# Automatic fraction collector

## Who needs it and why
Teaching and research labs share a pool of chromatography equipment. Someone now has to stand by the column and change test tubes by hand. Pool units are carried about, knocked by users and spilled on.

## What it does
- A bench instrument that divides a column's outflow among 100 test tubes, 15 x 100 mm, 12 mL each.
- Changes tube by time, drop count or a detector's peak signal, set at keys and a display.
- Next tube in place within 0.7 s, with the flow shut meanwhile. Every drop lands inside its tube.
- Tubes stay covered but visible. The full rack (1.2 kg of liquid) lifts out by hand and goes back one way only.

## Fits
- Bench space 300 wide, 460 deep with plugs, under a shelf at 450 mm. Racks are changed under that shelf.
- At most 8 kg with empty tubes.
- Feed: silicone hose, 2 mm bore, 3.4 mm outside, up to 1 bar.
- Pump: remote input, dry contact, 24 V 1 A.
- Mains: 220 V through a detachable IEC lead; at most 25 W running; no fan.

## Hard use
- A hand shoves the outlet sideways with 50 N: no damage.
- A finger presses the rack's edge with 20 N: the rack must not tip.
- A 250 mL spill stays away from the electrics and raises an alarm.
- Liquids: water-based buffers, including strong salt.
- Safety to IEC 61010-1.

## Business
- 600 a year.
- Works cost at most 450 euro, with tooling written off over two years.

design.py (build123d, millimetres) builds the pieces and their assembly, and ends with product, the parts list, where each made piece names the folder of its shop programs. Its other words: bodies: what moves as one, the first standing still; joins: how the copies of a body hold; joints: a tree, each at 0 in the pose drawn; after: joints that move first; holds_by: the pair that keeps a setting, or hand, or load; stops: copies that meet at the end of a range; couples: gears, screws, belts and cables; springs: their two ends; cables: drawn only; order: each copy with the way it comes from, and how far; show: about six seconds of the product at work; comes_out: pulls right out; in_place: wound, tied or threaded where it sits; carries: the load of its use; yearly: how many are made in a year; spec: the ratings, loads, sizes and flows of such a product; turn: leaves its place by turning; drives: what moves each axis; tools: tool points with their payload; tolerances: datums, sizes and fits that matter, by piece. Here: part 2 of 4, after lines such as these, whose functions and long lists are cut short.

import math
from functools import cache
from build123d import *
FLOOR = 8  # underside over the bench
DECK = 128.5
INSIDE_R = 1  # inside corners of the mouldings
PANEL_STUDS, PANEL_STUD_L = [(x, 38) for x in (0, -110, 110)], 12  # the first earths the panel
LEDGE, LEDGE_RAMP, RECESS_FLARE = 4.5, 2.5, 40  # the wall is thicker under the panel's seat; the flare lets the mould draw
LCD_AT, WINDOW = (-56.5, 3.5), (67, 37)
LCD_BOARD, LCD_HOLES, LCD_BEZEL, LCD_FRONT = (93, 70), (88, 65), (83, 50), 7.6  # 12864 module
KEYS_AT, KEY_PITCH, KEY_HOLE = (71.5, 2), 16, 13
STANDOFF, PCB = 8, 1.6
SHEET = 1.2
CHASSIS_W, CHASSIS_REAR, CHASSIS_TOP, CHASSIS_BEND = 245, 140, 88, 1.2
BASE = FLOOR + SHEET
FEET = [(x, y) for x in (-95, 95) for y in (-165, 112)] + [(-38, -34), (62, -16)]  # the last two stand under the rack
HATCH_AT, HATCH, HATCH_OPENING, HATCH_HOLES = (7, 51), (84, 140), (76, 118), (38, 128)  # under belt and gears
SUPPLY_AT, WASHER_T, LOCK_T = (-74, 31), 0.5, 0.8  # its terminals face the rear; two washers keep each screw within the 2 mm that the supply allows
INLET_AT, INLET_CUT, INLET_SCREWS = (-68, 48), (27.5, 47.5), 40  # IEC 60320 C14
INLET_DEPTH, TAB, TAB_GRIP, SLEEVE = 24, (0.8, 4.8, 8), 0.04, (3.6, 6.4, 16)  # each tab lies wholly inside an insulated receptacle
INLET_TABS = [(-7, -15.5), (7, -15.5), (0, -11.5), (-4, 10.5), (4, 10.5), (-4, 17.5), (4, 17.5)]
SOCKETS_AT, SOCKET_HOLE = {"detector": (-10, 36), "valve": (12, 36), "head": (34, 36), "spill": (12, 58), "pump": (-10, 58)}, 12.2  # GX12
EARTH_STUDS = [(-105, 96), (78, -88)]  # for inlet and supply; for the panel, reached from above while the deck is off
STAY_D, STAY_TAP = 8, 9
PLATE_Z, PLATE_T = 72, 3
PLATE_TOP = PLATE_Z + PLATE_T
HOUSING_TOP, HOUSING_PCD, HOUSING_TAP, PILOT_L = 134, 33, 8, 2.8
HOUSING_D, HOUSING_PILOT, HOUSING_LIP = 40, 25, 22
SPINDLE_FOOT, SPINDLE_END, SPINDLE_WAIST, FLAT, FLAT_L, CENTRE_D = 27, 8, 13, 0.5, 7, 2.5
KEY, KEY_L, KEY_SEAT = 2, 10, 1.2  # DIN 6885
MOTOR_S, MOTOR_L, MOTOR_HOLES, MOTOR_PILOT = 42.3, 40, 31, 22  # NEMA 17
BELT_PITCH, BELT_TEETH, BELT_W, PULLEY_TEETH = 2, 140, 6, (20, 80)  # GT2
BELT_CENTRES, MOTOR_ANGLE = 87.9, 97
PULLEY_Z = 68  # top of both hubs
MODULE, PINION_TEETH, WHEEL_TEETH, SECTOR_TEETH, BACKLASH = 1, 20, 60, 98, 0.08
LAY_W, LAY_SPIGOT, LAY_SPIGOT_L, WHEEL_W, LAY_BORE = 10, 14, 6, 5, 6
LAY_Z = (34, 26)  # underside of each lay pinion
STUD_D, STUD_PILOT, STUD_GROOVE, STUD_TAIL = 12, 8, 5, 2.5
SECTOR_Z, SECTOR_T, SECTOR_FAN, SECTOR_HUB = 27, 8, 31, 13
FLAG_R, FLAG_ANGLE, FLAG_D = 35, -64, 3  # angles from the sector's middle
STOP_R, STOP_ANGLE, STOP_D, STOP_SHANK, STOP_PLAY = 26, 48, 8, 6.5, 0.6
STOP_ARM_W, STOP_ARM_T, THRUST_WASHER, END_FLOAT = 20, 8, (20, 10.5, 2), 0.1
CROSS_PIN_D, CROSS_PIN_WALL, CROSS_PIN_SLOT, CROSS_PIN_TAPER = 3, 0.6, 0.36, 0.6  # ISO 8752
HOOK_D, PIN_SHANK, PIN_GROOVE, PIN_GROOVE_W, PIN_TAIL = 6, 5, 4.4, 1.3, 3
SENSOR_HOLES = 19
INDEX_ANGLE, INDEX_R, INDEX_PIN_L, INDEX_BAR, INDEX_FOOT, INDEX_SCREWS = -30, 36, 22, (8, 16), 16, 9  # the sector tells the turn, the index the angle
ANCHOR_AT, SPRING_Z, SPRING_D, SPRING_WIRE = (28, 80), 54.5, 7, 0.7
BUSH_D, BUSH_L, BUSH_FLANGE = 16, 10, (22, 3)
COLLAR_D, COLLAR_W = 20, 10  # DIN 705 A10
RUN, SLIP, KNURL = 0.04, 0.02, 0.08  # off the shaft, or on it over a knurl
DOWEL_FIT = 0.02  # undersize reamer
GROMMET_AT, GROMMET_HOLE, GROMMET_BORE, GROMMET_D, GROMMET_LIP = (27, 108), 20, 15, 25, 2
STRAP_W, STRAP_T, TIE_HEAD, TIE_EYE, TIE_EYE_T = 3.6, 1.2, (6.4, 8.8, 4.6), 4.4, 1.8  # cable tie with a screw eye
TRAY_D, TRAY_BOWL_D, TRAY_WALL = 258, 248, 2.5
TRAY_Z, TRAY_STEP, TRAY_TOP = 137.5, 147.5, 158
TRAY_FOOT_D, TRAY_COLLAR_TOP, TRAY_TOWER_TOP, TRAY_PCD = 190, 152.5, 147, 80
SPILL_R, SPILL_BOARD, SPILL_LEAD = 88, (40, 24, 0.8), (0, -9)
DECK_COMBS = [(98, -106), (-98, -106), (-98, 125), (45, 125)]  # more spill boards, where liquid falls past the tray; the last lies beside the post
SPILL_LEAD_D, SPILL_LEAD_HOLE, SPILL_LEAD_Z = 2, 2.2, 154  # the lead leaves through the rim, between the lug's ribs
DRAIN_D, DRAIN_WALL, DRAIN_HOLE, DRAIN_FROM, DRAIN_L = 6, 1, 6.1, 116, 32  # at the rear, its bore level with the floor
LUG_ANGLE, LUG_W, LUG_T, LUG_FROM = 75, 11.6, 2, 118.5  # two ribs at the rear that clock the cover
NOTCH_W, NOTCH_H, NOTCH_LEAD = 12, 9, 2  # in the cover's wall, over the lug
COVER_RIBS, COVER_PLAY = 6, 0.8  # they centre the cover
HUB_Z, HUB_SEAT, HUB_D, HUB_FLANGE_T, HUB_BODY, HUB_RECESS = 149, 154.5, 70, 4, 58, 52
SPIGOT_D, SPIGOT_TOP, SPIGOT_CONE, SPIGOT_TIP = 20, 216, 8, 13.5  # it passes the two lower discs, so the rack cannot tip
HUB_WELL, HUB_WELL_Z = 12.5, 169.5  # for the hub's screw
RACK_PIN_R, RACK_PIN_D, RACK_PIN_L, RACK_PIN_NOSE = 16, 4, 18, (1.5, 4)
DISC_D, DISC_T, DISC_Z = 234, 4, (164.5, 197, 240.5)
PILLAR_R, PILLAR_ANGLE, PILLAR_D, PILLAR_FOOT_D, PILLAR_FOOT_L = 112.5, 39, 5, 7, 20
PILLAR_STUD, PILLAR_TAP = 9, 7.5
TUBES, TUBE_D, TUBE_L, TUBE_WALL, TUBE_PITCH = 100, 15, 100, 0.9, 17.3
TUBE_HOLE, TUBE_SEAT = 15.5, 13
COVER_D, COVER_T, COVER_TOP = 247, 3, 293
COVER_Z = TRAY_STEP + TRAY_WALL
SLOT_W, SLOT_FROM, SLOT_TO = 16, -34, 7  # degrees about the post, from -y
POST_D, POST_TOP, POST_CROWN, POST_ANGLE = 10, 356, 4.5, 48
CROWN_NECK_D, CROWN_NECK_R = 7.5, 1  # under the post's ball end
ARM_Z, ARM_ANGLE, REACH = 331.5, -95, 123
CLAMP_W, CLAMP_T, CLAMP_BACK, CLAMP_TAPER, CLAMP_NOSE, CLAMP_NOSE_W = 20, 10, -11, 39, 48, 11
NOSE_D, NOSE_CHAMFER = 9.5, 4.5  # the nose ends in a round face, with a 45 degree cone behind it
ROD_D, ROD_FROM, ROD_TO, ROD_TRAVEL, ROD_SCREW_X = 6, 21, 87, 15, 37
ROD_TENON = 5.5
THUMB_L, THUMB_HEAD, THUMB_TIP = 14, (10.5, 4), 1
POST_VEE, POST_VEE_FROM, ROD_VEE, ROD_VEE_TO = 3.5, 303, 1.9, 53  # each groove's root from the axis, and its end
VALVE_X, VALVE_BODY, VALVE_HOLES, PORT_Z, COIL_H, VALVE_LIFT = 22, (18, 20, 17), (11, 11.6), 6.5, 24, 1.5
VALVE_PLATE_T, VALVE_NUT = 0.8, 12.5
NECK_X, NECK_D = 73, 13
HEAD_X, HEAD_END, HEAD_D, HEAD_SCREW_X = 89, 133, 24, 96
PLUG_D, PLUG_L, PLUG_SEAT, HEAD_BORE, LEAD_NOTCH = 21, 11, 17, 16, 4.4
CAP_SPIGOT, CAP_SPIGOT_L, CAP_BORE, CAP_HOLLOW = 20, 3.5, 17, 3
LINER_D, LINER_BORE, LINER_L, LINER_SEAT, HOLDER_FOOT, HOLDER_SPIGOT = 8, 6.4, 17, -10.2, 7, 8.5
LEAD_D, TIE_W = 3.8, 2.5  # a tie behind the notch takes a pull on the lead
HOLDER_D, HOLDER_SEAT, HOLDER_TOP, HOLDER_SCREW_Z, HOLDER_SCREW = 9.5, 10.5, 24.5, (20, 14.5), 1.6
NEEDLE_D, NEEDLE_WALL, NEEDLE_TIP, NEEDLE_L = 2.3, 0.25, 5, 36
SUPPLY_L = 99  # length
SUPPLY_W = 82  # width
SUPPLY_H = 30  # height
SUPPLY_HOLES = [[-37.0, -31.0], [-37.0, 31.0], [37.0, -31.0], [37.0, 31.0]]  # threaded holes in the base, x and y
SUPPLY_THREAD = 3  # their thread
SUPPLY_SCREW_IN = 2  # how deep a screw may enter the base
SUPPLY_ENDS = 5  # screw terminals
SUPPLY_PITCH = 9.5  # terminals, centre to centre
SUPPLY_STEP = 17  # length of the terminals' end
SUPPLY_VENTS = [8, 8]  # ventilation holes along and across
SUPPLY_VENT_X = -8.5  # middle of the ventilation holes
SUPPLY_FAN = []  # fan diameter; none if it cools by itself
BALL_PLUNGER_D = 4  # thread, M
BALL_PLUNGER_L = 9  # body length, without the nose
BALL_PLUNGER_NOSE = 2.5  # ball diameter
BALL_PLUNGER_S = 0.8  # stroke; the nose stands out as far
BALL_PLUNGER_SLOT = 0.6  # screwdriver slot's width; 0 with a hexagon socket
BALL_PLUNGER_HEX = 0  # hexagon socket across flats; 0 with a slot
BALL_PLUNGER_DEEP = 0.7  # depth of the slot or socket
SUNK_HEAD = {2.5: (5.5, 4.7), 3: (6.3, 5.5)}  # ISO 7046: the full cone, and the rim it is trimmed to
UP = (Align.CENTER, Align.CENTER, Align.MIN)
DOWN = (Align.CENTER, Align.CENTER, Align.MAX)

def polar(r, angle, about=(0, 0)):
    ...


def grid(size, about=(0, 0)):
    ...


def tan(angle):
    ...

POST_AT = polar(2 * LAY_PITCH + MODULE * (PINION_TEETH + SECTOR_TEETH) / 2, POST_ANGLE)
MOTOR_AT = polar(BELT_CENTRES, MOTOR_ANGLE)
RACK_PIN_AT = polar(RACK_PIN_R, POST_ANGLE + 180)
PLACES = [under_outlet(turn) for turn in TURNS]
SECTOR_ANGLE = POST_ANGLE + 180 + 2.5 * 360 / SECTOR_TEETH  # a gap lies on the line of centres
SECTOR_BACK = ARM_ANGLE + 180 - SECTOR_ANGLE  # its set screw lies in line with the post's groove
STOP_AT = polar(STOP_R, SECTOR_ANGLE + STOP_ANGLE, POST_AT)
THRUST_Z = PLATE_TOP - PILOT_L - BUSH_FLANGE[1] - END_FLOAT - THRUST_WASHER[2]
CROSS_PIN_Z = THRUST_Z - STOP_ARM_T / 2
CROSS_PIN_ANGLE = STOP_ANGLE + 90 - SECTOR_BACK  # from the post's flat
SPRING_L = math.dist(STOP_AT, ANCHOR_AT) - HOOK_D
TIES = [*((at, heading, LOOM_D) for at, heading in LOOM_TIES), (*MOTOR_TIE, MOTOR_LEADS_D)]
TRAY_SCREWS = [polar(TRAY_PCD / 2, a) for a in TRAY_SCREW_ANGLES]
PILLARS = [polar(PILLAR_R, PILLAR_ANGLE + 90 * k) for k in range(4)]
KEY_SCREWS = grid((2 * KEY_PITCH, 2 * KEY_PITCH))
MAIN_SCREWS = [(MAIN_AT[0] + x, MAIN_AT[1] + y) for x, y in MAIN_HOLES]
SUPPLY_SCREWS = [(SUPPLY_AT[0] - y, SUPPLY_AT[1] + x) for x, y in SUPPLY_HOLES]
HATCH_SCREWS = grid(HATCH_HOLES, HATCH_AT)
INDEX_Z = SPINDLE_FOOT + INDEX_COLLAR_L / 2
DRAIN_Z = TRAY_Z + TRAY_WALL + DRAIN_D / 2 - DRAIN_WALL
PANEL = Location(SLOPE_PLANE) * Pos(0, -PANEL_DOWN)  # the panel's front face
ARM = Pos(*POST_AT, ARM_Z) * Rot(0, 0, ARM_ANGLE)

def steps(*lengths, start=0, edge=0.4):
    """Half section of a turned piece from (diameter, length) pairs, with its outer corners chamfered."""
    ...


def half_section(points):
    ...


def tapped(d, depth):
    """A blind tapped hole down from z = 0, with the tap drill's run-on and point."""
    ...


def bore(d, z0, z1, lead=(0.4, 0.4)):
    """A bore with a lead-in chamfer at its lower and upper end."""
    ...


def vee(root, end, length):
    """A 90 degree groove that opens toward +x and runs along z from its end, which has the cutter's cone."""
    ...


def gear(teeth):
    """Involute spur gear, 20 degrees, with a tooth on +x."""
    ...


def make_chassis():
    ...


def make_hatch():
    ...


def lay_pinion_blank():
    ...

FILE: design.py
def make_lay_pinion():
    with BuildPart() as pinion:
        extrude(gear(PINION_TEETH), LAY_W + LAY_SPIGOT_L, dir=(0, 0, 1))
        add(lay_pinion_blank(), mode=Mode.INTERSECT)
    return pinion.part


def lay_wheel_blank():
    with BuildPart() as blank:
        Cylinder(MODULE * (WHEEL_TEETH + 2) / 2, WHEEL_W, align=UP)
        add(bore(LAY_SPIGOT, 0, WHEEL_W), mode=Mode.SUBTRACT)
    return blank.part


def make_lay_wheel():
    with BuildPart() as wheel:
        extrude(gear(WHEEL_TEETH), WHEEL_W, dir=(0, 0, 1))
        add(bore(LAY_SPIGOT, 0, WHEEL_W), mode=Mode.SUBTRACT)
    return wheel.part


STUD_SHOULDER = LAY_Z[0] + LAY_W + LAY_SPIGOT_L + 0.2
CLIP_T, CLIP_GROOVE = 0.7, 0.8  # DIN 6799, 5


def stud_blank():
    foot = LAY_Z[1] - CLIP_GROOVE - STUD_TAIL
    with BuildPart() as blank:
        revolve(steps((LAY_BORE - RUN, STUD_SHOULDER - foot), (STUD_D, PLATE_Z - STUD_SHOULDER), (STUD_PILOT - SLIP, PILOT_L), start=foot), Axis.Z)
        with Locations((0, 0, PLATE_Z + PILOT_L)):
            add(tapped(4, STAY_TAP), mode=Mode.SUBTRACT)
    return blank.part


def make_lay_stud():
    with BuildPart() as stud:
        add(stud_blank())
        with BuildSketch(Plane.XY.offset(LAY_Z[1] - CLIP_T)):
            Circle(LAY_BORE)
            Circle(STUD_GROOVE / 2, mode=Mode.SUBTRACT)
        extrude(amount=CLIP_GROOVE, mode=Mode.SUBTRACT)
    return stud.part


SECTOR_SEATS = [((0, 0), POST_D), (polar(FLAG_R, FLAG_ANGLE), FLAG_D - DOWEL_FIT)]


def sector_blank():
    tip = MODULE * (SECTOR_TEETH + 2) / 2
    back = [polar(SECTOR_HUB, SECTOR_BACK + side, polar(SECTOR_HUB, SECTOR_BACK)) for side in (-90, 90)]
    with BuildSketch() as blank:
        with BuildLine():
            rim = CenterArc((0, 0), tip, -SECTOR_FAN, 2 * SECTOR_FAN)
            Polyline(rim @ 1, polar(tip - 7, SECTOR_FAN), polar(SECTOR_HUB + 3, SECTOR_FAN + 70), *back,
                     polar(FLAG_R + 9, FLAG_ANGLE - 9), polar(tip - 7, -SECTOR_FAN), rim @ 0)
        make_face()
        fillet(blank.vertices().filter_by(lambda v: v.X < tip / 2), 5)
    return blank.sketch


def make_sector():
    blank = sector_blank()
    with BuildPart() as sector:
        extrude(blank, SECTOR_T, dir=(0, 0, 1))
        extrude(gear(SECTOR_TEETH), SECTOR_T, dir=(0, 0, 1), mode=Mode.INTERSECT)
        for at, d in SECTOR_SEATS:
            with Locations(at):
                Cylinder(d / 2, SECTOR_T, align=UP, mode=Mode.SUBTRACT)
        with Locations(Pos(0, 0, SECTOR_T / 2) * Rot(0, 0, SECTOR_BACK) * Rot(0, 90, 0)):
            Cylinder(2, SECTOR_HUB, align=UP, mode=Mode.SUBTRACT)
    return sector.part


STOP_ARM_SEATS = [((0, 0), POST_D), ((STOP_R, 0), STOP_SHANK)]


def stop_arm_blank():
    with BuildSketch() as blank:
        with Locations((STOP_R / 2, 0)):
            SlotCenterToCenter(STOP_R, STOP_ARM_W)
    return blank.sketch


def make_stop_arm():
    blank = stop_arm_blank()
    with BuildPart() as arm:
        extrude(blank, STOP_ARM_T, dir=(0, 0, 1))
        for at, d in STOP_ARM_SEATS:
            with Locations(at):
                Cylinder(d / 2, STOP_ARM_T, align=UP, mode=Mode.SUBTRACT)
        with Locations(Pos(0, 0, STOP_ARM_T / 2) * Rot(90, 0, 0)):
            Cylinder(CROSS_PIN_D / 2, STOP_ARM_W, mode=Mode.SUBTRACT)
    return arm.part


# From each pin's shoulder to the groove for the spring's hook
STOP_PIN_GROOVE, SPRING_PIN_GROOVE = THRUST_Z - SPRING_Z, PLATE_Z - SPRING_Z


def stop_pin_blank():
    """z = 0 is the shoulder: the head stands in the plate's slot, the knurled shank is pressed into the stop arm, and the tail takes the spring."""
    length = STOP_PIN_GROOVE + PIN_TAIL
    with BuildPart() as blank:
        revolve(steps((HOOK_D, length - STOP_ARM_T), (STOP_SHANK + KNURL, STOP_ARM_T), (STOP_D, PLATE_TOP + 1 - THRUST_Z), start=-length, edge=0.3), Axis.Z)
        with Locations((0, 0, -STOP_ARM_T)):
            Cone(HOOK_D / 2, (STOP_SHANK + KNURL) / 2, 1, align=DOWN)  # leads the shank into its seat
    return blank.part


def spring_pin_blank():
    """z = 0 is the shoulder; the knurled shank below it is pressed in."""
    with BuildPart() as blank:
        revolve(steps((PIN_SHANK + KNURL, PLATE_T), (HOOK_D, SPRING_PIN_GROOVE + PIN_TAIL), start=-PLATE_T, edge=0.2), Axis.Z)
    return blank.part


def grooved_pin(blank, groove):
    with BuildPart() as pin:
        add(blank)
        with BuildSketch(Plane.XY.offset(groove)):
            Circle(HOOK_D)
            Circle(PIN_GROOVE / 2, mode=Mode.SUBTRACT)
        extrude(amount=PIN_GROOVE_W / 2, both=True, mode=Mode.SUBTRACT)
    return pin.part


def make_stop_pin():
    return grooved_pin(stop_pin_blank(), -STOP_PIN_GROOVE)


def make_spring_pin():
    return grooved_pin(spring_pin_blank(), SPRING_PIN_GROOVE)


def make_spring():
    with BuildPart() as spring:
        Cylinder(SPRING_D / 2, SPRING_L, align=UP)
        Cylinder(SPRING_D / 2 - SPRING_WIRE, SPRING_L, align=UP, mode=Mode.SUBTRACT)
    return spring.part


def post_blank():
    with BuildPart() as blank:
        Cylinder((POST_D - RUN) / 2, POST_TOP - SECTOR_Z, align=UP)
        fillet(blank.edges().sort_by(Axis.Z)[-1], POST_CROWN)
        chamfer(blank.edges().sort_by(Axis.Z)[0], 0.5)
    return blank.part


# Radius and height of the centres of the ball end's arc, and of the neck's root under it
CROWN_AT = ((POST_D - RUN) / 2 - POST_CROWN, POST_TOP - SECTOR_Z - POST_CROWN)
NECK_AT = polar(POST_CROWN + CROWN_NECK_R, -math.degrees(math.acos((CROWN_NECK_D / 2 + CROWN_NECK_R - CROWN_AT[0]) / (POST_CROWN + CROWN_NECK_R))), CROWN_AT)


def make_post():
    with BuildPart() as post:
        add(post_blank())
        with BuildSketch(Plane.XZ):
            Polygon(CROWN_AT, NECK_AT, (POST_D, NECK_AT[1]), (POST_D, CROWN_AT[1]), align=None)
            with Locations((NECK_AT[0] + POST_D / 4, NECK_AT[1])):
                SlotCenterToCenter(POST_D / 2, 2 * CROWN_NECK_R)
            with Locations(CROWN_AT):
                Circle(POST_CROWN, mode=Mode.SUBTRACT)
        revolve(axis=Axis.Z, mode=Mode.SUBTRACT)
        with Locations(Pos(0, 0, CROSS_PIN_Z - SECTOR_Z) * Rot(0, 0, CROSS_PIN_ANGLE) * Rot(0, 90, 0)):
            Cylinder(CROSS_PIN_D / 2, 2 * POST_D, mode=Mode.SUBTRACT)
        with Locations((POST_D / 2 - FLAT, 0, 0)):
            Box(2, POST_D, SECTOR_T, align=(Align.MIN, Align.CENTER, Align.MIN), mode=Mode.SUBTRACT)
        add(vee(POST_VEE, POST_VEE_FROM - SECTOR_Z, POST_TOP - POST_VEE_FROM), mode=Mode.SUBTRACT)
    return post.part


# ---- Tray, rack and cover

def tray_moulding():
    rim, bowl, w, floor = TRAY_D / 2, TRAY_BOWL_D / 2, TRAY_WALL, TRAY_Z + TRAY_WALL
    neck, foot = HOUSING_D / 2 + 0.5, TRAY_FOOT_D / 2
    with BuildPart() as tray:
        with BuildSketch(Plane.XZ) as section:
            Polygon((neck + 0.2, DECK), (neck + 2, DECK), (neck + 2.2, TRAY_Z), (foot - 1.9, TRAY_Z), (foot - 1.7, DECK), (foot - 0.2, DECK), (foot, TRAY_Z),
                    (bowl - 1, TRAY_Z), (bowl, TRAY_STEP), (rim - 0.4, TRAY_STEP), (rim, TRAY_TOP), (rim - w + 0.3, TRAY_TOP), (rim - w - 0.2, COVER_Z),
                    (bowl - w + 0.2, COVER_Z), (bowl - w - 0.8, floor), (neck + 2.6, floor), (neck + 2.3, TRAY_COLLAR_TOP), (neck + 0.3, TRAY_COLLAR_TOP), (neck, TRAY_Z), align=None)
            inside = [(neck + 2.2, TRAY_Z), (foot - 1.9, TRAY_Z), (foot, TRAY_Z), (bowl, TRAY_STEP), (rim - w - 0.2, COVER_Z), (neck + 2.6, floor)]
            for corner, r in (((bowl - 1, TRAY_Z), 4), ((bowl - w - 0.8, floor), 1.5), ((rim - 0.4, TRAY_STEP), 1.5), *((corner, INSIDE_R) for corner in inside)):
                fillet(section.vertices().sort_by_distance((*corner, 0))[0], r)
        revolve(axis=Axis.Z)
        hole, root = 3.4, 3.8
        with Locations(*TRAY_SCREWS):
            with Locations((0, 0, DECK)):
                Cone(root - 0.2, root, TRAY_Z - DECK, align=UP)
            with Locations((0, 0, floor)):
                Cone(root, root - 0.2, TRAY_TOWER_TOP - floor, align=UP)
            with Locations((0, 0, DECK)):
                Cone(hole / 2 + 0.15, hole / 2, TRAY_Z - DECK, align=UP, mode=Mode.SUBTRACT)
            with Locations((0, 0, TRAY_Z)):
                Cone(hole / 2, hole / 2 + 0.15, TRAY_TOWER_TOP - TRAY_Z, align=UP, mode=Mode.SUBTRACT)
        fillet(tray.edges().filter_by(GeomType.CIRCLE).filter_by(lambda e: abs(e.radius - root) < 0.01), INSIDE_R)
        with PolarLocations(0, 1, LUG_ANGLE):
            add(cover_lug())
        with PolarLocations(0, COVER_RIBS):
            add(cover_rib())
    return tray.part


def cover_rib():
    face, back = COVER_D / 2 + COVER_PLAY, TRAY_D / 2 - TRAY_WALL + 0.6
    with BuildPart() as rib:
        with BuildSketch(Plane.XZ):
            Polygon((face, COVER_Z), (back, COVER_Z), (back, COVER_Z + 6), (face + 0.1, COVER_Z + 3), align=None)
        extrude(amount=0.75, both=True)
    return rib.part


def cover_lug():
    rim, bowl, floor = TRAY_D / 2 - TRAY_WALL / 2, TRAY_BOWL_D / 2 - TRAY_WALL + 0.6, TRAY_Z + TRAY_WALL
    with BuildPart() as lug:
        with BuildSketch(Plane.XY.offset(floor)):
            with Locations((LUG_FROM, 0)), GridLocations(0, LUG_W - LUG_T, 1, 2):
                Rectangle(TRAY_D / 2 - LUG_FROM, LUG_T, align=(Align.MIN, Align.CENTER))
        extrude(amount=TRAY_TOP - floor - 0.5, taper=0.6)
        revolve(half_section([(0, floor), (bowl - 1, floor), (bowl + 0.5, COVER_Z - 1), (rim, COVER_Z - 1), (rim, TRAY_TOP), (0, TRAY_TOP)]), Axis.Z, mode=Mode.INTERSECT)
    return lug.part


DRAIN = Pos(0, DRAIN_FROM, DRAIN_Z) * Rot(-90, 0, 0)  # z points to the rear
SPILL_EXIT = Rot(0, 0, LUG_ANGLE) * Pos(TRAY_D / 2 - TRAY_WALL - 0.3, 0, SPILL_LEAD_Z) * Rot(0, 90, 0)  # z points out through the rim


def make_tray():
    r = DRAIN_HOLE / 2
    with BuildPart() as tray:
        add(tray_moulding())
        with Locations(DRAIN):
            add(Solid.revolve(half_section([(0, -r / tan(59)), (r, 0), (r, DRAIN_L), (0, DRAIN_L)]), 360, Axis.Z), mode=Mode.SUBTRACT)
        with Locations(SPILL_EXIT):
            Cylinder(SPILL_LEAD_HOLE / 2, 2 * TRAY_WALL, align=UP, mode=Mode.SUBTRACT)
    return tray.part


def make_drain_tube():
    with BuildPart() as tube:
        Cylinder(DRAIN_D / 2, DRAIN_L, align=UP)
        Cylinder(DRAIN_D / 2 - DRAIN_WALL, DRAIN_L, align=UP, mode=Mode.SUBTRACT)
    return tube.part


def hub_blank():
    r, shoulder = SPIGOT_D / 2 - 0.1, SPIGOT_TOP - SPIGOT_CONE
    with BuildPart() as blank:
        revolve(steps((HUB_BODY, DISC_Z[0] - HUB_FLANGE_T - HUB_Z), (HUB_D, HUB_FLANGE_T), start=HUB_Z, edge=0.6), Axis.Z)
        revolve(half_section([(0, DISC_Z[0]), (r, DISC_Z[0]), (r, shoulder), (SPIGOT_TIP / 2, SPIGOT_TOP), (0, SPIGOT_TOP)]), Axis.Z)
        add(bore(HUB_WELL, HUB_WELL_Z, SPIGOT_TOP, (0, 0)), mode=Mode.SUBTRACT)
        add(bore(HUB_RECESS, HUB_Z, HUB_SEAT, (0.4, 0)), mode=Mode.SUBTRACT)
        add(bore(SPINDLE_END, HUB_SEAT, HUB_WELL_Z, (0.3, 0)), mode=Mode.SUBTRACT)
    return blank.part


KEYWAY_TO = SPINDLE_END / 2 + 1


def make_hub():
    with BuildPart() as hub:
        add(hub_blank())
        with Locations((0, 0, HUB_Z)):
            Box(KEYWAY_TO, KEY, HUB_WELL_Z - HUB_Z, align=(Align.MIN, Align.CENTER, Align.MIN), mode=Mode.SUBTRACT)
        with Locations((-RACK_PIN_R, 0, HUB_SEAT)):
            Cylinder((RACK_PIN_D - DOWEL_FIT) / 2, DISC_Z[0] - HUB_SEAT, align=UP, mode=Mode.SUBTRACT)
    return hub.part


def rack_disc(hole, countersunk, extra=()):
    with BuildPart() as disc:
        with BuildSketch():
            Circle(DISC_D / 2)
            with Locations(*PLACES):
                Circle(hole / 2, mode=Mode.SUBTRACT)
            with Locations(*PILLARS):
                Circle(1.6, mode=Mode.SUBTRACT)
            for at, d in extra:
                with Locations(at):
                    Circle(d / 2, mode=Mode.SUBTRACT)
        extrude(amount=DISC_T)
        if countersunk:
            with Locations(*[countersunk * Pos(x, y) for x, y in PILLARS]):
                Cone(1.6, 3.4, 1.8, align=DOWN, mode=Mode.SUBTRACT)
    return disc.part


RACK_SEATS = [((0, 0), SPIGOT_D), (RACK_PIN_AT, RACK_PIN_D + 0.2)]


def make_top_disc():
    return rack_disc(TUBE_HOLE, Pos(0, 0, DISC_T))


def make_middle_disc():
    return rack_disc(TUBE_HOLE, None, RACK_SEATS[:1])


def make_bottom_disc():
    with BuildPart() as disc:
        add(rack_disc(TUBE_SEAT, Rot(180, 0, 0) * Rot(0, 0, -2 * PILLAR_ANGLE), RACK_SEATS))
        with Locations(RACK_PIN_AT):  # lead-in for the pin
            Cone(3.4, 1.6, 1.8, align=UP, mode=Mode.SUBTRACT)
    return disc.part


LOWER_PILLAR_L, UPPER_PILLAR_L = (DISC_Z[k + 1] - DISC_Z[k] - DISC_T for k in (0, 1))


def make_lower_pillar():
    length = LOWER_PILLAR_L
    with BuildPart() as pillar:
        revolve(steps((PILLAR_FOOT_D, PILLAR_FOOT_L), (PILLAR_D, length - PILLAR_FOOT_L), edge=0.3), Axis.Z)
        with Locations(Pos(0, 0, length), Rot(180, 0, 0)):
            add(tapped(3, PILLAR_TAP), mode=Mode.SUBTRACT)
    return pillar.part


def make_upper_pillar():
    length = UPPER_PILLAR_L
    with BuildPart() as pillar:
        revolve(steps((3, PILLAR_STUD), (PILLAR_D, length), start=-PILLAR_STUD, edge=0.3), Axis.Z)
        with Locations((0, 0, length)):
            add(tapped(3, PILLAR_TAP), mode=Mode.SUBTRACT)
    return pillar.part


def make_cover_wall():
    with BuildPart() as wall:
        with BuildSketch():
            Circle(COVER_D / 2)
            Circle(COVER_D / 2 - COVER_T, mode=Mode.SUBTRACT)
        extrude(amount=COVER_TOP - COVER_T - COVER_Z)
        w = NOTCH_W / 2
        with BuildSketch(Plane.YZ):
            Polygon((-w - NOTCH_LEAD, 0), (w + NOTCH_LEAD, 0), (w, NOTCH_LEAD), (w, NOTCH_H), (-w, NOTCH_H), (-w, NOTCH_LEAD), align=None)
        extrude(amount=COVER_D, mode=Mode.SUBTRACT)
    return wall.part


def make_cover_top():
    with BuildPart() as top:
        with BuildSketch():
            Circle(COVER_D / 2)
            with BuildLine(mode=Mode.PRIVATE):
                way = CenterArc(POST_AT, REACH, SLOT_FROM - 90, SLOT_TO - SLOT_FROM)
            SlotArc(way, SLOT_W, mode=Mode.SUBTRACT)
        extrude(amount=COVER_T)
    return top.part


# ---- Arm and drop head

VALVE_SCREWS = grid(VALVE_HOLES, (VALVE_X, 0))[::3]


def clamp_outline():
    w, nose = CLAMP_W / 2, CLAMP_NOSE_W / 2
    with BuildSketch() as outline:
        Polygon((CLAMP_BACK, -w), (CLAMP_TAPER, -w), (CLAMP_NOSE, -nose), (CLAMP_NOSE, nose), (CLAMP_TAPER, w), (CLAMP_BACK, w), align=None)
        fillet(outline.vertices(), 1.5)
    return outline.sketch


def make_arm_clamp():
    outline = clamp_outline()
    with BuildPart() as clamp:
        extrude(outline, CLAMP_T / 2, both=True)
        with BuildSketch():
            Polygon((CLAMP_NOSE, NOSE_D / 2), (CLAMP_NOSE, NOSE_D / 2 + NOSE_CHAMFER), (CLAMP_NOSE - NOSE_CHAMFER, NOSE_D / 2 + NOSE_CHAMFER), align=None)
        revolve(axis=Axis.X, mode=Mode.SUBTRACT)
        add(bore(POST_D, -CLAMP_T / 2, CLAMP_T / 2), mode=Mode.SUBTRACT)
        with Locations(*VALVE_SCREWS):
            Cylinder(1.7, CLAMP_T, mode=Mode.SUBTRACT)
            with Locations((0, 0, -CLAMP_T / 2)):
                Cone(3.4, 1.7, 1.7, align=UP, mode=Mode.SUBTRACT)
        with Locations(Rot(0, 90, 0)):
            add(bore(ROD_D, ROD_FROM - ROD_TRAVEL, CLAMP_NOSE, (0, 0.4)), mode=Mode.SUBTRACT)
        with Locations(Rot(0, -90, 0), Pos(ROD_SCREW_X, 0) * Rot(-90, 0, 0)):
            Cylinder(2, -CLAMP_BACK, align=UP, mode=Mode.SUBTRACT)
    return clamp.part


def rod_blank():
    with BuildPart() as blank:
        revolve(steps((ROD_D - RUN, NECK_X - ROD_FROM), (ROD_TENON + KNURL, ROD_TO - NECK_X), start=ROD_FROM, edge=0.2), Axis.Z)
    return blank.part


def make_arm_rod():
    """Like the head's pieces, it is drawn along z, measured from the post; x points down."""
    with BuildPart() as rod:
        add(rod_blank())
        with Locations(Rot(0, 0, 90)):
            add(vee(ROD_VEE, ROD_VEE_TO, ROD_FROM - ROD_VEE_TO), mode=Mode.SUBTRACT)
    return rod.part


def collar_blank():
    with BuildPart() as blank:
        revolve(steps((NECK_D, HEAD_X - NECK_X), (PLUG_D - RUN, PLUG_L), start=NECK_X, edge=0.5), Axis.Z)
        add(bore(ROD_TENON, NECK_X, HEAD_X + PLUG_L, (0.15, 0)), mode=Mode.SUBTRACT)
    return blank.part


def make_head_collar():
    with BuildPart() as collar:
        add(collar_blank())
        with BuildSketch(Plane.XY.offset(HEAD_X)):
            with Locations((NECK_D / 2 + 6, 0)):
                SlotOverall(12, LEAD_NOTCH)
        extrude(amount=PLUG_L, mode=Mode.SUBTRACT)
        with Locations(Pos(-PLUG_D / 2, 0, HEAD_SCREW_X) * Rot(0, -90, 0)):
            add(tapped(2, 5), mode=Mode.SUBTRACT)
    return collar.part


def head_blank():
    with BuildPart() as blank:
        revolve(half_section([(0, HEAD_X), (HEAD_D / 2 - 0.6, HEAD_X), (HEAD_D / 2, HEAD_X + 0.6), (HEAD_D / 2, HEAD_END - 0.2), (HEAD_D / 2 - 0.2, HEAD_END), (0, HEAD_END)]), Axis.Z)
        add(bore(HEAD_BORE, HEAD_X, HEAD_END, (0, 0)), mode=Mode.SUBTRACT)
        add(bore(PLUG_D, HEAD_X, HEAD_X + PLUG_SEAT, (0.3, 0)), mode=Mode.SUBTRACT)
        add(bore(CAP_SPIGOT, HEAD_END - CAP_SPIGOT_L - 0.5, HEAD_END, (0, 0.3)), mode=Mode.SUBTRACT)
    return blank.part


def make_head_body():
    with BuildPart() as body:
        add(head_blank())
        with Locations(Pos(0, 0, REACH) * Rot(0, -90, 0)):
            Cylinder(LINER_BORE / 2, HEAD_D, mode=Mode.SUBTRACT)
            Cylinder(HOLDER_SPIGOT / 2, HEAD_D, align=UP, mode=Mode.SUBTRACT)
            Cylinder(LINER_D / 2 + 0.05, -LINER_SEAT, align=DOWN, mode=Mode.SUBTRACT)
            with Locations((0, 0, HOLDER_SEAT)):
                Cylinder(HOLDER_D / 2 + 0.05, HEAD_D, align=UP, mode=Mode.SUBTRACT)
        with Locations(Pos(0, 0, HEAD_SCREW_X) * Rot(0, -90, 0)):
            Cylinder(1.1, HEAD_D, align=UP, mode=Mode.SUBTRACT)
    return body.part


def make_head_cap():
    """Its knurled spigot is pressed into the body; its hollow stays clear of the drop board's end."""
    with BuildPart() as cap:
        with BuildSketch(Plane.XZ):
            Circle(HEAD_D / 2)
            Rectangle(HEAD_D, HEAD_D, align=(Align.MIN, Align.MIN), mode=Mode.INTERSECT)
        revolve(axis=Axis.Z)
        Cylinder((CAP_SPIGOT + KNURL) / 2, CAP_SPIGOT_L, align=DOWN)
        chamfer(cap.edges().sort_by(Axis.Z)[0], 0.3)
        add(bore(CAP_BORE, -CAP_SPIGOT_L, CAP_HOLLOW, (0, 0)), mode=Mode.SUBTRACT)
    return cap.part

def holder_blank():
    with BuildPart() as blank:
        revolve(steps((HOLDER_SPIGOT + KNURL, HOLDER_SEAT - HOLDER_FOOT), (HOLDER_D, HOLDER_TOP - HOLDER_SEAT), start=HOLDER_FOOT, edge=0.2), Axis.Z)
        add(bore(NEEDLE_D + 0.1, HOLDER_FOOT, HOLDER_TOP, (0, 0)), mode=Mode.SUBTRACT)
    return blank.part


def make_needle_holder():
    with BuildPart() as holder:
        add(holder_blank())
        with Locations(*[Pos(0, 0, z) * Rot(0, -90, 0) for z in HOLDER_SCREW_Z]):
            Cylinder(HOLDER_SCREW / 2, HOLDER_D, align=UP, mode=Mode.SUBTRACT)
    return holder.part


def make_needle():
    with BuildPart() as needle:
        Cylinder(NEEDLE_D / 2, NEEDLE_L, align=UP)
        Cylinder(NEEDLE_D / 2 - NEEDLE_WALL, NEEDLE_L, align=UP, mode=Mode.SUBTRACT)
    return needle.part


# ---- Bought parts

def ring(outer, inner, height, z=0):
    with BuildPart() as part:
        with BuildSketch(Plane.XY.offset(z)):
            Circle(outer / 2)
            Circle(inner / 2, mode=Mode.SUBTRACT)
        extrude(amount=height)
    return part.part


def cross_recess(d, top):
    with BuildPart() as recess:
        with BuildSketch(Plane.XY.offset(top)):
            Rectangle(d, d / 4)
            Rectangle(d / 4, d)
        extrude(amount=-0.45 * d)
    return recess.part


@cache
def pan_screw(d, length, pointed=False):
    head, high = {1.6: (3.2, 1.3), 2: (4, 1.6), 2.5: (5, 2.1), 2.9: (5.5, 2.4), 3: (5.6, 2.4), 4: (8, 3.1)}[d]
    tip = (0.3, 0.8 * d) if pointed else (0.38 * d, 0.12 * d)
    with BuildPart() as screw:
        revolve(half_section([(0, -length), (tip[0], -length), (d / 2, tip[1] - length), (d / 2, 0), (head / 2, 0), (head / 2, high), (0, high)]), Axis.Z)
        fillet(screw.edges().group_by(Axis.Z)[-1], high / 2)
        add(cross_recess(d, high), mode=Mode.SUBTRACT)
    return screw.part


@cache
def sunk_screw(length):
    with BuildPart() as screw:
        revolve(half_section([(0, -length), (1.2, -length), (1.5, 0.3 - length), (1.5, -1.86), (3.36, 0), (0, 0)]), Axis.Z)
        with BuildSketch():
            RegularPolygon(1, 6, major_radius=False)
        extrude(amount=-1.3, mode=Mode.SUBTRACT)
    return screw.part


@cache
def set_screw(d, length):
    with BuildPart() as screw:
        revolve(half_section([(0, -length), (0.38 * d, -length), (d / 2, 0.12 * d - length), (d / 2, 0), (0, 0)]), Axis.Z)
        with BuildSketch():
            RegularPolygon(d / 4, 6, major_radius=False)
        extrude(amount=-d / 2, mode=Mode.SUBTRACT)
    return screw.part


def cross_sunk_screw(d, length):
    r, (cone, rim) = d / 2, (across / 2 for across in SUNK_HEAD[d])
    with BuildPart() as screw:
        revolve(half_section([(0, -length), (r - 0.3, -length), (r, 0.3 - length), (r, r - cone), (rim, rim - cone), (rim, 0), (0, 0)]), Axis.Z)
        add(cross_recess(d, 0), mode=Mode.SUBTRACT)
    return screw.part


def make_cross_pin():
    """It runs down from z = 0, its slot toward -y."""
    with BuildPart() as pin:
        Cylinder(CROSS_PIN_D / 2, STOP_ARM_W, align=DOWN)
        chamfer(pin.edges().filter_by(GeomType.CIRCLE), CROSS_PIN_TAPER, CROSS_PIN_WALL / 2)
        Cylinder(CROSS_PIN_D / 2 - CROSS_PIN_WALL, STOP_ARM_W, align=DOWN, mode=Mode.SUBTRACT)
        Box(CROSS_PIN_SLOT, CROSS_PIN_D, STOP_ARM_W, align=(Align.CENTER, Align.MAX, Align.MAX), mode=Mode.SUBTRACT)
    return pin.part


def make_grommet():
    """z = 0 is the plate's top."""
    with BuildPart() as grommet:
        with Locations((0, 0, GROMMET_LIP / 2), (0, 0, -PLATE_T - GROMMET_LIP / 2)):
            Cylinder(GROMMET_D / 2, GROMMET_LIP)
        fillet(grommet.edges(), 0.4 * GROMMET_LIP)
        Cylinder(GROMMET_HOLE / 2, PLATE_T, align=DOWN)
        Hole(GROMMET_BORE / 2)
        fillet(grommet.edges().filter_by(GeomType.CIRCLE).filter_by(lambda e: math.isclose(e.radius, GROMMET_BORE / 2)), 0.2 * GROMMET_LIP)
    return grommet.part


def tie_height(bundle):
    return (bundle + STRAP_T + TIE_HEAD[0]) / 2


def make_eye_tie(bundle):
    """The bundle runs along y; head and screw eye lie toward -z, and their backs toward -x."""
    r, (long, wide, high) = bundle / 2, TIE_HEAD
    with BuildPart() as tie:
        with Locations((-r - STRAP_T / 2, 0, -r - high / 2)):
            Box(long, wide, high)
            fillet(tie.edges().filter_by(Axis.Z), long / 5)
            fillet(tie.faces().sort_by(Axis.Z)[0].edges(), STRAP_T / 3)
            Box(2 * STRAP_T, STRAP_W + 0.6, high, mode=Mode.SUBTRACT)
            Box(STRAP_T, STRAP_W, high)
        with BuildSketch(Plane.XZ):
            for out, mode in ((STRAP_T, Mode.ADD), (0, Mode.SUBTRACT)):
                Circle(r + out, mode=mode)
                Rectangle(r + out, r + out, align=Align.MAX, mode=mode)
        extrude(amount=STRAP_W / 2, both=True)
        with BuildSketch(Plane((-tie_height(bundle), 0, -r - high - TIE_EYE), (0, 1, 0), (1, 0, 0))):
            Circle(TIE_EYE)
            Rectangle(1.4 * TIE_EYE, TIE_EYE + 1, align=(Align.CENTER, Align.MIN))
            Circle(TIE_EYE / 2, mode=Mode.SUBTRACT)
        extrude(amount=TIE_EYE_T)
    return tie.part


def make_ball_plunger_body():
    r = BALL_PLUNGER_NOSE / 2
    lip = 0.12 * r
    mouth = math.sqrt(r * r - max(0, r - BALL_PLUNGER_S - lip) ** 2) + 0.02
    with BuildPart() as body:
        with Locations((0, 0, -BALL_PLUNGER_L / 2)):
            Cylinder(BALL_PLUNGER_D / 2, BALL_PLUNGER_L)
        chamfer(body.edges().filter_by(GeomType.CIRCLE), 0.08 * BALL_PLUNGER_D)
        with Locations((0, 0, -lip / 2)):
            Cylinder(mouth, lip, mode=Mode.SUBTRACT)  # rolled in, keeps the ball
        with Locations((0, 0, -lip - 0.3 * BALL_PLUNGER_L)):
            Cylinder(r + 0.05, 0.6 * BALL_PLUNGER_L, mode=Mode.SUBTRACT)  # room for the spring
        if BALL_PLUNGER_SLOT:
            with Locations((0, 0, BALL_PLUNGER_DEEP / 2 - BALL_PLUNGER_L)):
                Box(2 * BALL_PLUNGER_D, BALL_PLUNGER_SLOT, BALL_PLUNGER_DEEP, mode=Mode.SUBTRACT)
        else:
            with BuildSketch(Plane.XY.offset(-BALL_PLUNGER_L)):
                RegularPolygon(BALL_PLUNGER_HEX / 2, 6, major_radius=False)
            extrude(amount=BALL_PLUNGER_DEEP, mode=Mode.SUBTRACT)
    return body.part


def make_ball_plunger_ball():
    with BuildPart() as ball:
        with Locations((0, 0, BALL_PLUNGER_S - BALL_PLUNGER_NOSE / 2)):
            Sphere(BALL_PLUNGER_NOSE / 2)
    return ball.part


def make_rack_pin():
    r, (tip, nose) = RACK_PIN_D / 2, RACK_PIN_NOSE
    with BuildPart() as pin:
        revolve(half_section([(0, 0), (r - 0.4, 0), (r, 0.4), (r, RACK_PIN_L - nose), (tip / 2, RACK_PIN_L), (0, RACK_PIN_L)]), Axis.Z)
    return pin.part


def make_thumb_screw():
    d, high = THUMB_HEAD
    with BuildPart() as screw:
        revolve(half_section([(0, -THUMB_L), (THUMB_TIP / 2, -THUMB_L), (2, 2 - THUMB_TIP / 2 - THUMB_L), (2, 0), (d / 2, 0), (d / 2, high), (0, high)]), Axis.Z)
        fillet(screw.edges().group_by(Axis.Z)[-1], 1.2)
        with PolarLocations(d / 2 + 0.15, 14):
            Cylinder(0.35, high, align=UP, mode=Mode.SUBTRACT)
    return screw.part


@cache
def nut(d, flats, high):
    with BuildPart() as part:
        with BuildSketch():
            RegularPolygon(flats / 2, 6, major_radius=False)
            Circle(d / 2, mode=Mode.SUBTRACT)
        extrude(amount=high)
    return part.part


@cache
def dowel(d, length):
    with BuildPart() as pin:
        revolve(steps((d, length), edge=0.1 * d), Axis.Z)
    return pin.part


def make_clinch_nut():
    with BuildPart() as part:
        add([ring(6.3, 3, 1.5), ring(4.2, 3, 0.9, -0.9)])
    return part.part


def open_ring(outer, inner, height, gap):
    with BuildPart() as clip:
        add(ring(outer, inner, height))
        Box(outer, gap, 2 * height, align=(Align.MIN, Align.CENTER, Align.CENTER), mode=Mode.SUBTRACT)
    return clip.part


def make_foot():
    with BuildPart() as foot:
        revolve(half_section([(1.65, 0), (7.5, 0), (6.25, -FLOOR), (3.4, -FLOOR), (3.4, -2.2), (1.65, -2.2)]), Axis.Z)
    return foot.part


def make_earth_tag(hole):
    with BuildPart() as tag:
        with BuildSketch():
            Circle(4)
            Rectangle(15, 4, align=(Align.MIN, Align.CENTER))
            Circle(hole / 2, mode=Mode.SUBTRACT)
        extrude(amount=0.8)
        with Locations(Pos(9, 0, 2) * Rot(0, 90, 0)):
            Cylinder(2, 7, align=UP)
    return tag.part


def make_supply_supply():
    edge = SUPPLY_L / 2 - SUPPLY_STEP  # the cover ends here, the terminals begin
    side = -SUPPLY_W / 2 + 3 + SUPPLY_ENDS * SUPPLY_PITCH / 2  # middle of the terminals
    low = Align.CENTER, Align.CENTER, Align.MIN
    with BuildPart() as supply:
        with Locations((-SUPPLY_STEP / 2, 0, 0)):
            Box(SUPPLY_L - SUPPLY_STEP, SUPPLY_W, SUPPLY_H, align=low)
        Box(SUPPLY_L, SUPPLY_W, 1.5, align=low)
        with Locations((edge + SUPPLY_STEP / 2 - 1, side, 0)):
            Box(SUPPLY_STEP - 2, SUPPLY_ENDS * SUPPLY_PITCH + 1.5, SUPPLY_H - 13, align=low)
        with Locations(*[(edge + SUPPLY_STEP / 2 - 1, side + (k - SUPPLY_ENDS / 2) * SUPPLY_PITCH, 0) for k in range(SUPPLY_ENDS + 1)]):
            Box(SUPPLY_STEP - 2, 1.5, SUPPLY_H - 5, align=low)
        with Locations(*[(edge + SUPPLY_STEP / 2, side + (k + 0.5 - SUPPLY_ENDS / 2) * SUPPLY_PITCH, SUPPLY_H - 13) for k in range(SUPPLY_ENDS)]):
            Cylinder(SUPPLY_PITCH * 0.35, 2.5, align=low)  # terminal screws
        with Locations(*[(edge + SUPPLY_STEP / 2, side + (k + 0.5 - SUPPLY_ENDS / 2) * SUPPLY_PITCH, SUPPLY_H - 10.5) for k in range(SUPPLY_ENDS)]):
            Box(SUPPLY_PITCH * 0.6, 1, 1.6, mode=Mode.SUBTRACT)
        with Locations(Location((edge, SUPPLY_W / 2 - 5, SUPPLY_H / 2), (0, 90, 0))):
            Cylinder(2.5, 4, align=low)  # trims the output voltage
        with Locations((SUPPLY_VENT_X, 0, SUPPLY_H)):
            with GridLocations(8, 8, *SUPPLY_VENTS):
                Cylinder(2.5, 2, mode=Mode.SUBTRACT)
        for fan in SUPPLY_FAN:
            with BuildSketch(Plane.XY.offset(SUPPLY_H)):
                with Locations((-SUPPLY_L / 2 + fan / 2 + 8, 0)):
                    for r in (1, 0.78, 0.56):
                        Circle(r * fan / 2)
                        Circle(r * fan / 2 - 4, mode=Mode.SUBTRACT)
                    Rectangle(fan, 3, mode=Mode.SUBTRACT)
                    Rectangle(3, fan, mode=Mode.SUBTRACT)
            extrude(amount=-1, mode=Mode.SUBTRACT)
        with Locations(*[(x, y, 0) for x, y in SUPPLY_HOLES]):
            Cylinder(SUPPLY_THREAD / 2, SUPPLY_SCREW_IN, align=low, mode=Mode.SUBTRACT)
    return supply.part


def make_supply_terminal_cover():
    edge = SUPPLY_L / 2 - SUPPLY_STEP
    with BuildPart() as cover:
        with Locations((edge + 0.3, -SUPPLY_W / 2 + 3 + SUPPLY_ENDS * SUPPLY_PITCH / 2, SUPPLY_H - 0.5)):
            Box(SUPPLY_STEP - 0.3, SUPPLY_ENDS * SUPPLY_PITCH + 1.5, 1.2, align=(Align.MIN, Align.CENTER, Align.MAX))
        with Locations((SUPPLY_L / 2, -SUPPLY_W / 2 + 3 + SUPPLY_ENDS * SUPPLY_PITCH / 2, SUPPLY_H - 0.5)):
            Box(1.2, SUPPLY_ENDS * SUPPLY_PITCH + 1.5, 7, align=(Align.MAX, Align.CENTER, Align.MAX))
    return cover.part


def make_inlet():
    with BuildPart() as inlet:
        with BuildSketch() as flange:
            Polygon((25, 6), (15.5, 25.75), (-15.5, 25.75), (-25, 6), (-25, -6), (-15.5, -25.75), (15.5, -25.75), (25, -6), align=None)
            fillet(flange.vertices(), 3)
        extrude(amount=3)
        with BuildSketch():
            RectangleRounded(INLET_CUT[0] - 0.4, INLET_CUT[1] - 0.4, 2.3)
        extrude(amount=-INLET_DEPTH)
        with BuildSketch(Plane.XY.offset(3)):
            with Locations((0, -13.5)):
                Polygon((-12.3, -8.3), (12.3, -8.3), (12.3, 3.3), (7.3, 8.3), (-7.3, 8.3), (-12.3, 3.3), align=None)
        extrude(amount=-16.5, mode=Mode.SUBTRACT)
        with Locations((-7, -15.5, -14), (7, -15.5, -14), (0, -11.5, -14)):
            Box(2, 4, 15.5, align=UP)
        with Locations(*[(x, y, -INLET_DEPTH) for x, y in INLET_TABS]):
            Box(*TAB, align=DOWN)
        with Locations((0, 14, 3)):
            Box(19.2, 13, 18, mode=Mode.SUBTRACT)
        with BuildSketch(Plane.XY.offset(3)):  # fuse drawer
            Rectangle(24, 8)
            Rectangle(23, 7, mode=Mode.SUBTRACT)
        extrude(amount=-1.5, mode=Mode.SUBTRACT)
        with Locations((0, 0, 3)), GridLocations(INLET_SCREWS, 0, 2, 1):
            CounterSinkHole(1.7, 3.4, counter_sink_angle=90)
    return inlet.part


def make_receptacle():
    with BuildPart() as sleeve:
        Box(*SLEEVE, align=DOWN)
        fillet(sleeve.edges().filter_by(Axis.Z), 0.8)
        Box(TAB[0] - TAB_GRIP, *TAB[1:], align=DOWN, mode=Mode.SUBTRACT)
        with Locations((0, 0, -TAB[2])):
            Cylinder(1.05, SLEEVE[2], align=DOWN, mode=Mode.SUBTRACT)
    return sleeve.part


def make_rocker():
    with BuildPart() as rocker:
        with BuildSketch(Plane.XZ):
            Polygon((-8.8, 3.2), (0, 1.8), (8.8, 3.2), (8.2, -3), (-8.2, -3), align=None)
        extrude(amount=6.3, both=True)
    return rocker.part


def make_socket(pins):
    with BuildPart() as socket:
        revolve(steps((12, 4.5), (15, 2), (12, 9.5), start=-6.5, edge=0.3), Axis.Z)
        with Locations((0, 0, 1)):
            Cylinder(4.8, 9, align=UP, mode=Mode.SUBTRACT)
        with Locations((0, 0, -10)), PolarLocations(2.7, pins):
            Cylinder(0.5, 11, align=UP)
    return socket.part


def make_plug():
    with BuildPart() as plug:
        revolve(half_section([(0, 1), (4.65, 1), (4.65, 9.5), (6, 9.5), (6, 4.5), (7.5, 4.5), (7.5, 13), (6.5, 13), (6.5, 28), (4.5, 31), (4.5, 35), (0, 35)]), Axis.Z)
    return plug.part


def make_display_board():
    with BuildPart() as board:
        Box(*LCD_BOARD, PCB, align=DOWN)
        with Locations(*grid(LCD_HOLES)):
            Hole(1.5)
        with Locations((-16, LCD_HOLES[1] / 2, -PCB)):
            Box(50, 2.6, 8.5, align=DOWN)  # pin header
    return board.part


def make_display_bezel():
    with BuildPart() as bezel:
        Box(*LCD_BEZEL, LCD_FRONT, align=UP)
        Box(72, 40, LCD_FRONT, align=UP, mode=Mode.SUBTRACT)
    return bezel.part


def make_display_glass():
    with BuildPart() as glass:
        Box(72, 40, LCD_FRONT, align=UP)
    return glass.part


def motor_length(top, length):
    with BuildPart() as block:
        with Locations((0, 0, top)):
            Box(MOTOR_S, MOTOR_S, length, align=DOWN)
        chamfer(block.edges().filter_by(Axis.Z), 4.5)
    return block.part


def make_motor_caps():
    with BuildPart() as caps:
        add([motor_length(0, 8), motor_length(9 - MOTOR_L, 9)])
        Cylinder(MOTOR_PILOT / 2, 2, align=UP)
        Cylinder(2.55, 16, mode=Mode.SUBTRACT)
        with Locations(*grid((MOTOR_HOLES, MOTOR_HOLES))):
            Cylinder(1.5, 4.5, align=DOWN, mode=Mode.SUBTRACT)
    return caps.part


def make_motor_stator():
    with BuildPart() as stator:
        add(motor_length(-8, MOTOR_L - 17))
        Cylinder(11.1, 2 * MOTOR_L, mode=Mode.SUBTRACT)
    return stator.part


def make_motor_rotor():
    with BuildPart() as rotor:
        revolve(steps((22, MOTOR_L - 17.2), (5, 32.1), start=9.1 - MOTOR_L, edge=0.3), Axis.Z)
        with Locations((2, 0, 9)):
            Box(2, 5, 15, align=(Align.MIN, Align.CENTER, Align.MIN), mode=Mode.SUBTRACT)
    return rotor.part


def pulley_r(teeth):
    return teeth * BELT_PITCH / 2 / math.pi - 0.254


def make_pulley(teeth, hub, hole):
    r = pulley_r(teeth)
    with BuildPart() as pulley:
        revolve(steps((hub, 7), (max(hub, 2 * r + 3.5), 1), (2 * r, 7), (max(hub, 2 * r + 3.5), 1), edge=0.2), Axis.Z)
        with BuildSketch(Plane.XY.offset(8)):
            with PolarLocations(r - 0.15, teeth):
                Circle(0.6)
        extrude(amount=7, mode=Mode.SUBTRACT)
        Cylinder(hole / 2, 16, align=UP, mode=Mode.SUBTRACT)
        with Locations(Pos(0, 0, 3.5) * Rot(0, 90, 0), Pos(0, 0, 3.5) * Rot(-90, 0, 0)):
            Cylinder(1.5, hub, align=UP, mode=Mode.SUBTRACT)
    return pulley.part


def make_belt():
    small, large = (pulley_r(teeth) for teeth in PULLEY_TEETH)
    a = math.degrees(math.acos((large - small) / BELT_CENTRES))
    with BuildPart() as belt:
        with BuildSketch():
            for out, mode in ((0.63, Mode.ADD), (0, Mode.SUBTRACT)):
                with BuildLine():
                    big = CenterArc((0, 0), large + out, a, 360 - 2 * a)
                    little = CenterArc((BELT_CENTRES, 0), small + out, -a, 2 * a)
                    Line(big @ 1, little @ 0)
                    Line(little @ 1, big @ 0)
                make_face(mode=mode)
            # teeth on the free runs only
            with Locations(*[polar(BELT_PITCH * k, s * (a - 90), polar(large - 0.15, s * a)) for s in (-1, 1) for k in range(5, 41)]):
                Circle(0.5)
        extrude(amount=BELT_W / 2, both=True)
    return belt.part


def make_key():
    with BuildPart() as key:
        with BuildSketch():
            SlotOverall(KEY_L, KEY)
        extrude(amount=KEY)
    return key.part


def make_bush():
    with BuildPart() as bush:
        add([ring(BUSH_FLANGE[0], POST_D, BUSH_FLANGE[1]), ring(BUSH_D, POST_D, BUSH_L - BUSH_FLANGE[1], BUSH_FLANGE[1] - BUSH_L)])
    return bush.part


def make_shaft_collar():
    with BuildPart() as collar:
        add(ring(COLLAR_D, POST_D, COLLAR_W))
        with Locations(Pos(0, 0, COLLAR_W / 2) * Rot(0, 90, 0)):
            Cylinder(2.5, COLLAR_D, align=UP, mode=Mode.SUBTRACT)
    return collar.part


def make_light_switch():
    with BuildPart() as switch:
        Box(25.4, 7, 3, align=DOWN)
        Box(13, 7, 15, align=DOWN)
        with Locations((0, 0, -6)):
            Box(5, 7, 9, align=DOWN, mode=Mode.SUBTRACT)
        with GridLocations(SENSOR_HOLES, 0, 2, 1):
            Hole(1.6)
    return switch.part


def make_test_tube():
    r = TUBE_D / 2
    with BuildPart() as tube:
        with BuildSketch(Plane.XZ):
            with BuildLine():
                outer = CenterArc((0, r), r, -90, 90)
                inner = CenterArc((0, r), r - TUBE_WALL, -90, 90)
                Polyline(outer @ 1, (r, TUBE_L), (r - TUBE_WALL, TUBE_L), inner @ 1)
                Line(outer @ 0, inner @ 0)
            make_face()
        revolve(axis=Axis.Z)
    return tube.part


SEAT_Z, ORIFICE = 10, 2  # inside the valve


def make_valve_body():
    with BuildPart() as body:
        Box(*VALVE_BODY, align=UP)
        chamfer(body.edges().filter_by(Axis.Z), 1)
        with Locations((0, 0, SEAT_Z)):
            Cylinder(5, VALVE_BODY[2], align=UP, mode=Mode.SUBTRACT)
            with Locations((0, 0), (0, -3.8)):
                Cylinder(ORIFICE / 2 + 0.1, SEAT_Z - PORT_Z + 1.2, align=DOWN, mode=Mode.SUBTRACT)
        for side, reach in ((1, 10), (-1, 6.2)):
            with Locations(Pos(0, side * VALVE_BODY[1] / 2, PORT_Z) * Rot(-side * 90, 0, 0)):
                Cylinder(2.5, 4.5, align=DOWN, mode=Mode.SUBTRACT)
                Cylinder(ORIFICE / 2, reach, align=DOWN, mode=Mode.SUBTRACT)
        with Locations(*grid(VALVE_HOLES)[::3]):
            Cylinder(1.5, 7.5, align=UP, mode=Mode.SUBTRACT)
    return body.part


def make_valve_plate():
    with BuildPart() as plate:
        with BuildSketch():
            RectangleRounded(*VALVE_BODY[:2], 1)
            Circle(5, mode=Mode.SUBTRACT)
        extrude(amount=VALVE_PLATE_T)
    return plate.part


def make_valve_coil():
    with BuildPart() as coil:
        with Locations((0, 0, VALVE_PLATE_T)):
            Box(*VALVE_BODY[:2], COIL_H - VALVE_PLATE_T, align=UP)
        fillet(coil.edges().filter_by(Axis.Z), 1)
        with Locations((0, VALVE_BODY[1] / 2, COIL_H - 8.5)):
            Box(11, 10, 15)
            with Locations(Pos(0, 0, 2) * Rot(-90, 0, 0)):
                Cylinder(3, 9, align=UP)
        Cylinder(5, COIL_H, align=UP, mode=Mode.SUBTRACT)
    return coil.part


def make_valve_core():
    top = VALVE_BODY[2] + COIL_H
    with BuildPart() as core:
        revolve(steps((10, top - SEAT_Z - 3), (14, 4), start=SEAT_Z + 3, edge=0.8), Axis.Z)
        with BuildSketch():
            RegularPolygon(VALVE_NUT / 2, 6, major_radius=False)
        extrude(amount=top + 4, mode=Mode.INTERSECT)
        Cylinder(3.05, SEAT_Z + 18 + VALVE_LIFT, align=UP, mode=Mode.SUBTRACT)
        with Locations((0, 0, top + 4)):
            Cylinder(2.5, 1.5, align=DOWN, mode=Mode.SUBTRACT)
    return core.part


def make_barb():
    with BuildPart() as barb:
        revolve(half_section([(0, -4), (2.5, -4), (2.5, 0), (2, 0), (2, 9), (1.4, 9), (1.4, 10), (1.7, 10), (1.35, 12.5), (1.7, 12.5), (1.3, 16), (0, 16)]), Axis.Z)
        add(nut(2, 9, 6))
        Cylinder(ORIFICE / 2, 40, mode=Mode.SUBTRACT)
    return barb.part


# ---- Places

OVER = Rot(180, 0, 0)
OUT = Rot(0, 90, 0)  # z along x
SPINDLE = Rot(0, 0, POST_ANGLE)
CLUTCH = SPINDLE * Rot(0, 0, 180)
MOTOR = Pos(*MOTOR_AT, PLATE_TOP) * Rot(0, 0, MOTOR_ANGLE) * OVER
POST = Pos(*POST_AT) * Rot(0, 0, SECTOR_ANGLE)
COLLAR = POST * Pos(0, 0, HOUSING_TOP + BUSH_FLANGE[1]) * Rot(0, 0, 180)
STOP_ARM = POST * Pos(0, 0, THRUST_Z - STOP_ARM_T) * Rot(0, 0, STOP_ANGLE)
POST_BACK = POST * Rot(0, 0, SECTOR_BACK)  # x points to the post's flat and groove
THUMB_SCREWS = [ARM * Rot(0, -90, 0) * Pos(0, 0, POST_VEE + THUMB_TIP / 2 + THUMB_L), ARM * Pos(ROD_SCREW_X, 0) * Rot(-90, 0, 0) * Pos(0, 0, ROD_VEE + THUMB_TIP / 2 + THUMB_L)]
SPILL = Rot(0, 0, LUG_ANGLE + 90) * Pos(0, -SPILL_R, TRAY_Z + TRAY_WALL)
COMBS = [SPILL, *(Pos(x, y, DECK) for x, y in DECK_COMBS)]
COMB_LEAD_Z = DECK + SPILL_BOARD[2] + SPILL_LEAD_D / 2
HEAD = ARM * OUT
HOLDER = ARM * Pos(REACH, 0) * Rot(0, 0, 20)
VALVE = ARM * Pos(VALVE_X, 0, CLAMP_T / 2)
PORTS = [VALVE * Pos(0, side * VALVE_BODY[1] / 2, PORT_Z) * Rot(-side * 90, 0, 0) for side in (1, -1)]
DISPLAY = PANEL * Pos(*LCD_AT, -STANDOFF)
KEYS = PANEL * Pos(*KEYS_AT)
MAIN_TOP = FLOOR + STANDOFF + PCB
TUBE_Z = DISC_Z[0] + DISC_T - TUBE_D / 2 + math.sqrt(TUBE_D ** 2 - TUBE_SEAT ** 2) / 2
SUNK = 0.04  # of a countersunk head


def seated(d, sink):
    """Where the top of an ISO 7046 head comes to lie, from the countersunk face."""
    return (SUNK_HEAD[d][0] - sink) / 2


def rear(x, z, y=CHASSIS_REAR):
    return Location(Plane((x, y, z), x_dir=(-1, 0, 0), z_dir=(0, 1, 0)))


def each(points, z, part, turn=Location(), frame=Location()):
    return [frame * Pos(x, y, z) * turn * part for x, y in points]


INDEX = Rot(0, 0, INDEX_ANGLE) * Pos(INDEX_R, 0, INDEX_Z) * OUT
PULLEYS = [MOTOR * Pos(0, 0, PLATE_TOP - PULLEY_Z), SPINDLE * Pos(0, 0, PULLEY_Z) * OVER]
EARTH_TAGS = [Pos(*EARTH_STUDS[k], BASE + z) * Rot(0, 0, angle) for k, z, angle in ((0, 0, 70), (0, 4.9, 5), (1, 0, 180))]  # from the inlet, to the supply, to the panel
PANEL_TAG = PANEL * Pos(*PANEL_STUDS[0], -LEDGE - 2.4) * OVER
TIE_PLACES = [Pos(*at, PLATE_TOP + tie_height(d)) * Rot(0, 0, heading + 90) * Rot(0, -90, 0) for at, heading, d in TIES]
SUPPLY = Pos(*SUPPLY_AT, BASE) * Rot(0, 0, 90)
TIE_AT = (HEAD_X + PLUG_L + TIE_W / 2, 0, -7.4)
INLET = rear(*INLET_AT)
INLET_HOLES = [(s * INLET_SCREWS / 2, 0) for s in (-1, 1)]
SOCKETS = {name: rear(*at, CHASSIS_REAR - SHEET) for name, at in SOCKETS_AT.items()}
SPRING_WAY = (Vector(STOP_AT) - Vector(ANCHOR_AT)).normalized()
SPRING_ENDS = [Vector(*ANCHOR_AT, SPRING_Z) + SPRING_WAY * (HOOK_D / 2 + k * SPRING_L) for k in (0, 1)]

if __name__ == "__main__":
    clinch, large_washer, bush, plug = make_clinch_nut(), ring(12, 4.3, 1), make_bush(), make_plug()
    standoff, lay_pinion, lay_wheel, spacer = ring(4.2, 3, STANDOFF), make_lay_pinion(), make_lay_wheel(), ring(10, 6.2, 8)
    light_switch, earth_tag, barb, thumb_screw, socket_nut = make_light_switch(), make_earth_tag(4.3), make_barb(), make_thumb_screw(), nut(12, 14, 2)
    assembly = Compound(children=[
        Location() * make_chassis(),  # Chassis-1
        *each(FEET + HATCH_SCREWS, BASE, clinch) + each(INLET_HOLES, -SHEET, clinch, OVER, INLET),  # Clinch nut
        *each(MAIN_SCREWS, FLOOR, standoff) + each(KEY_SCREWS, 0, standoff, OVER, KEYS),  # Standoff
        *each(FEET, FLOOR, make_foot()),  # Foot
        *each(FEET, FLOOR - 2.2, pan_screw(3, 6), OVER),  # Foot screw
        Pos(*HATCH_AT, FLOOR - SHEET) * make_hatch(),  # Hatch-1
        *each(HATCH_SCREWS, FLOOR - SHEET, pan_screw(3, 6), OVER),  # Hatch screw
        *each(EARTH_STUDS, FLOOR, dowel(4, 15)),  # Earth stud
        *[place * earth_tag for place in EARTH_TAGS],  # Earth tag
        *[place * Pos(0, 0, 0.8) * ring(7.6, 4.1, 0.9) for place in EARTH_TAGS],  # Earth washer
        *[place * Pos(0, 0, 1.7) * nut(4, 7, 3.2) for place in EARTH_TAGS],  # Earth nut
        SUPPLY * make_supply_supply(),  # Supply-1
        SUPPLY * make_supply_terminal_cover(),  # Terminal cover-1
        *each(SUPPLY_SCREWS, FLOOR, ring(7, 3.2, WASHER_T), OVER),  # Supply washer
        *each(SUPPLY_SCREWS, FLOOR - WASHER_T, ring(6.2, 3.1, LOCK_T), OVER),  # Lock washer
        *each(SUPPLY_SCREWS, FLOOR - WASHER_T - LOCK_T, pan_screw(3, 4), OVER),  # Supply screw
        INLET * make_inlet(),  # Inlet-1
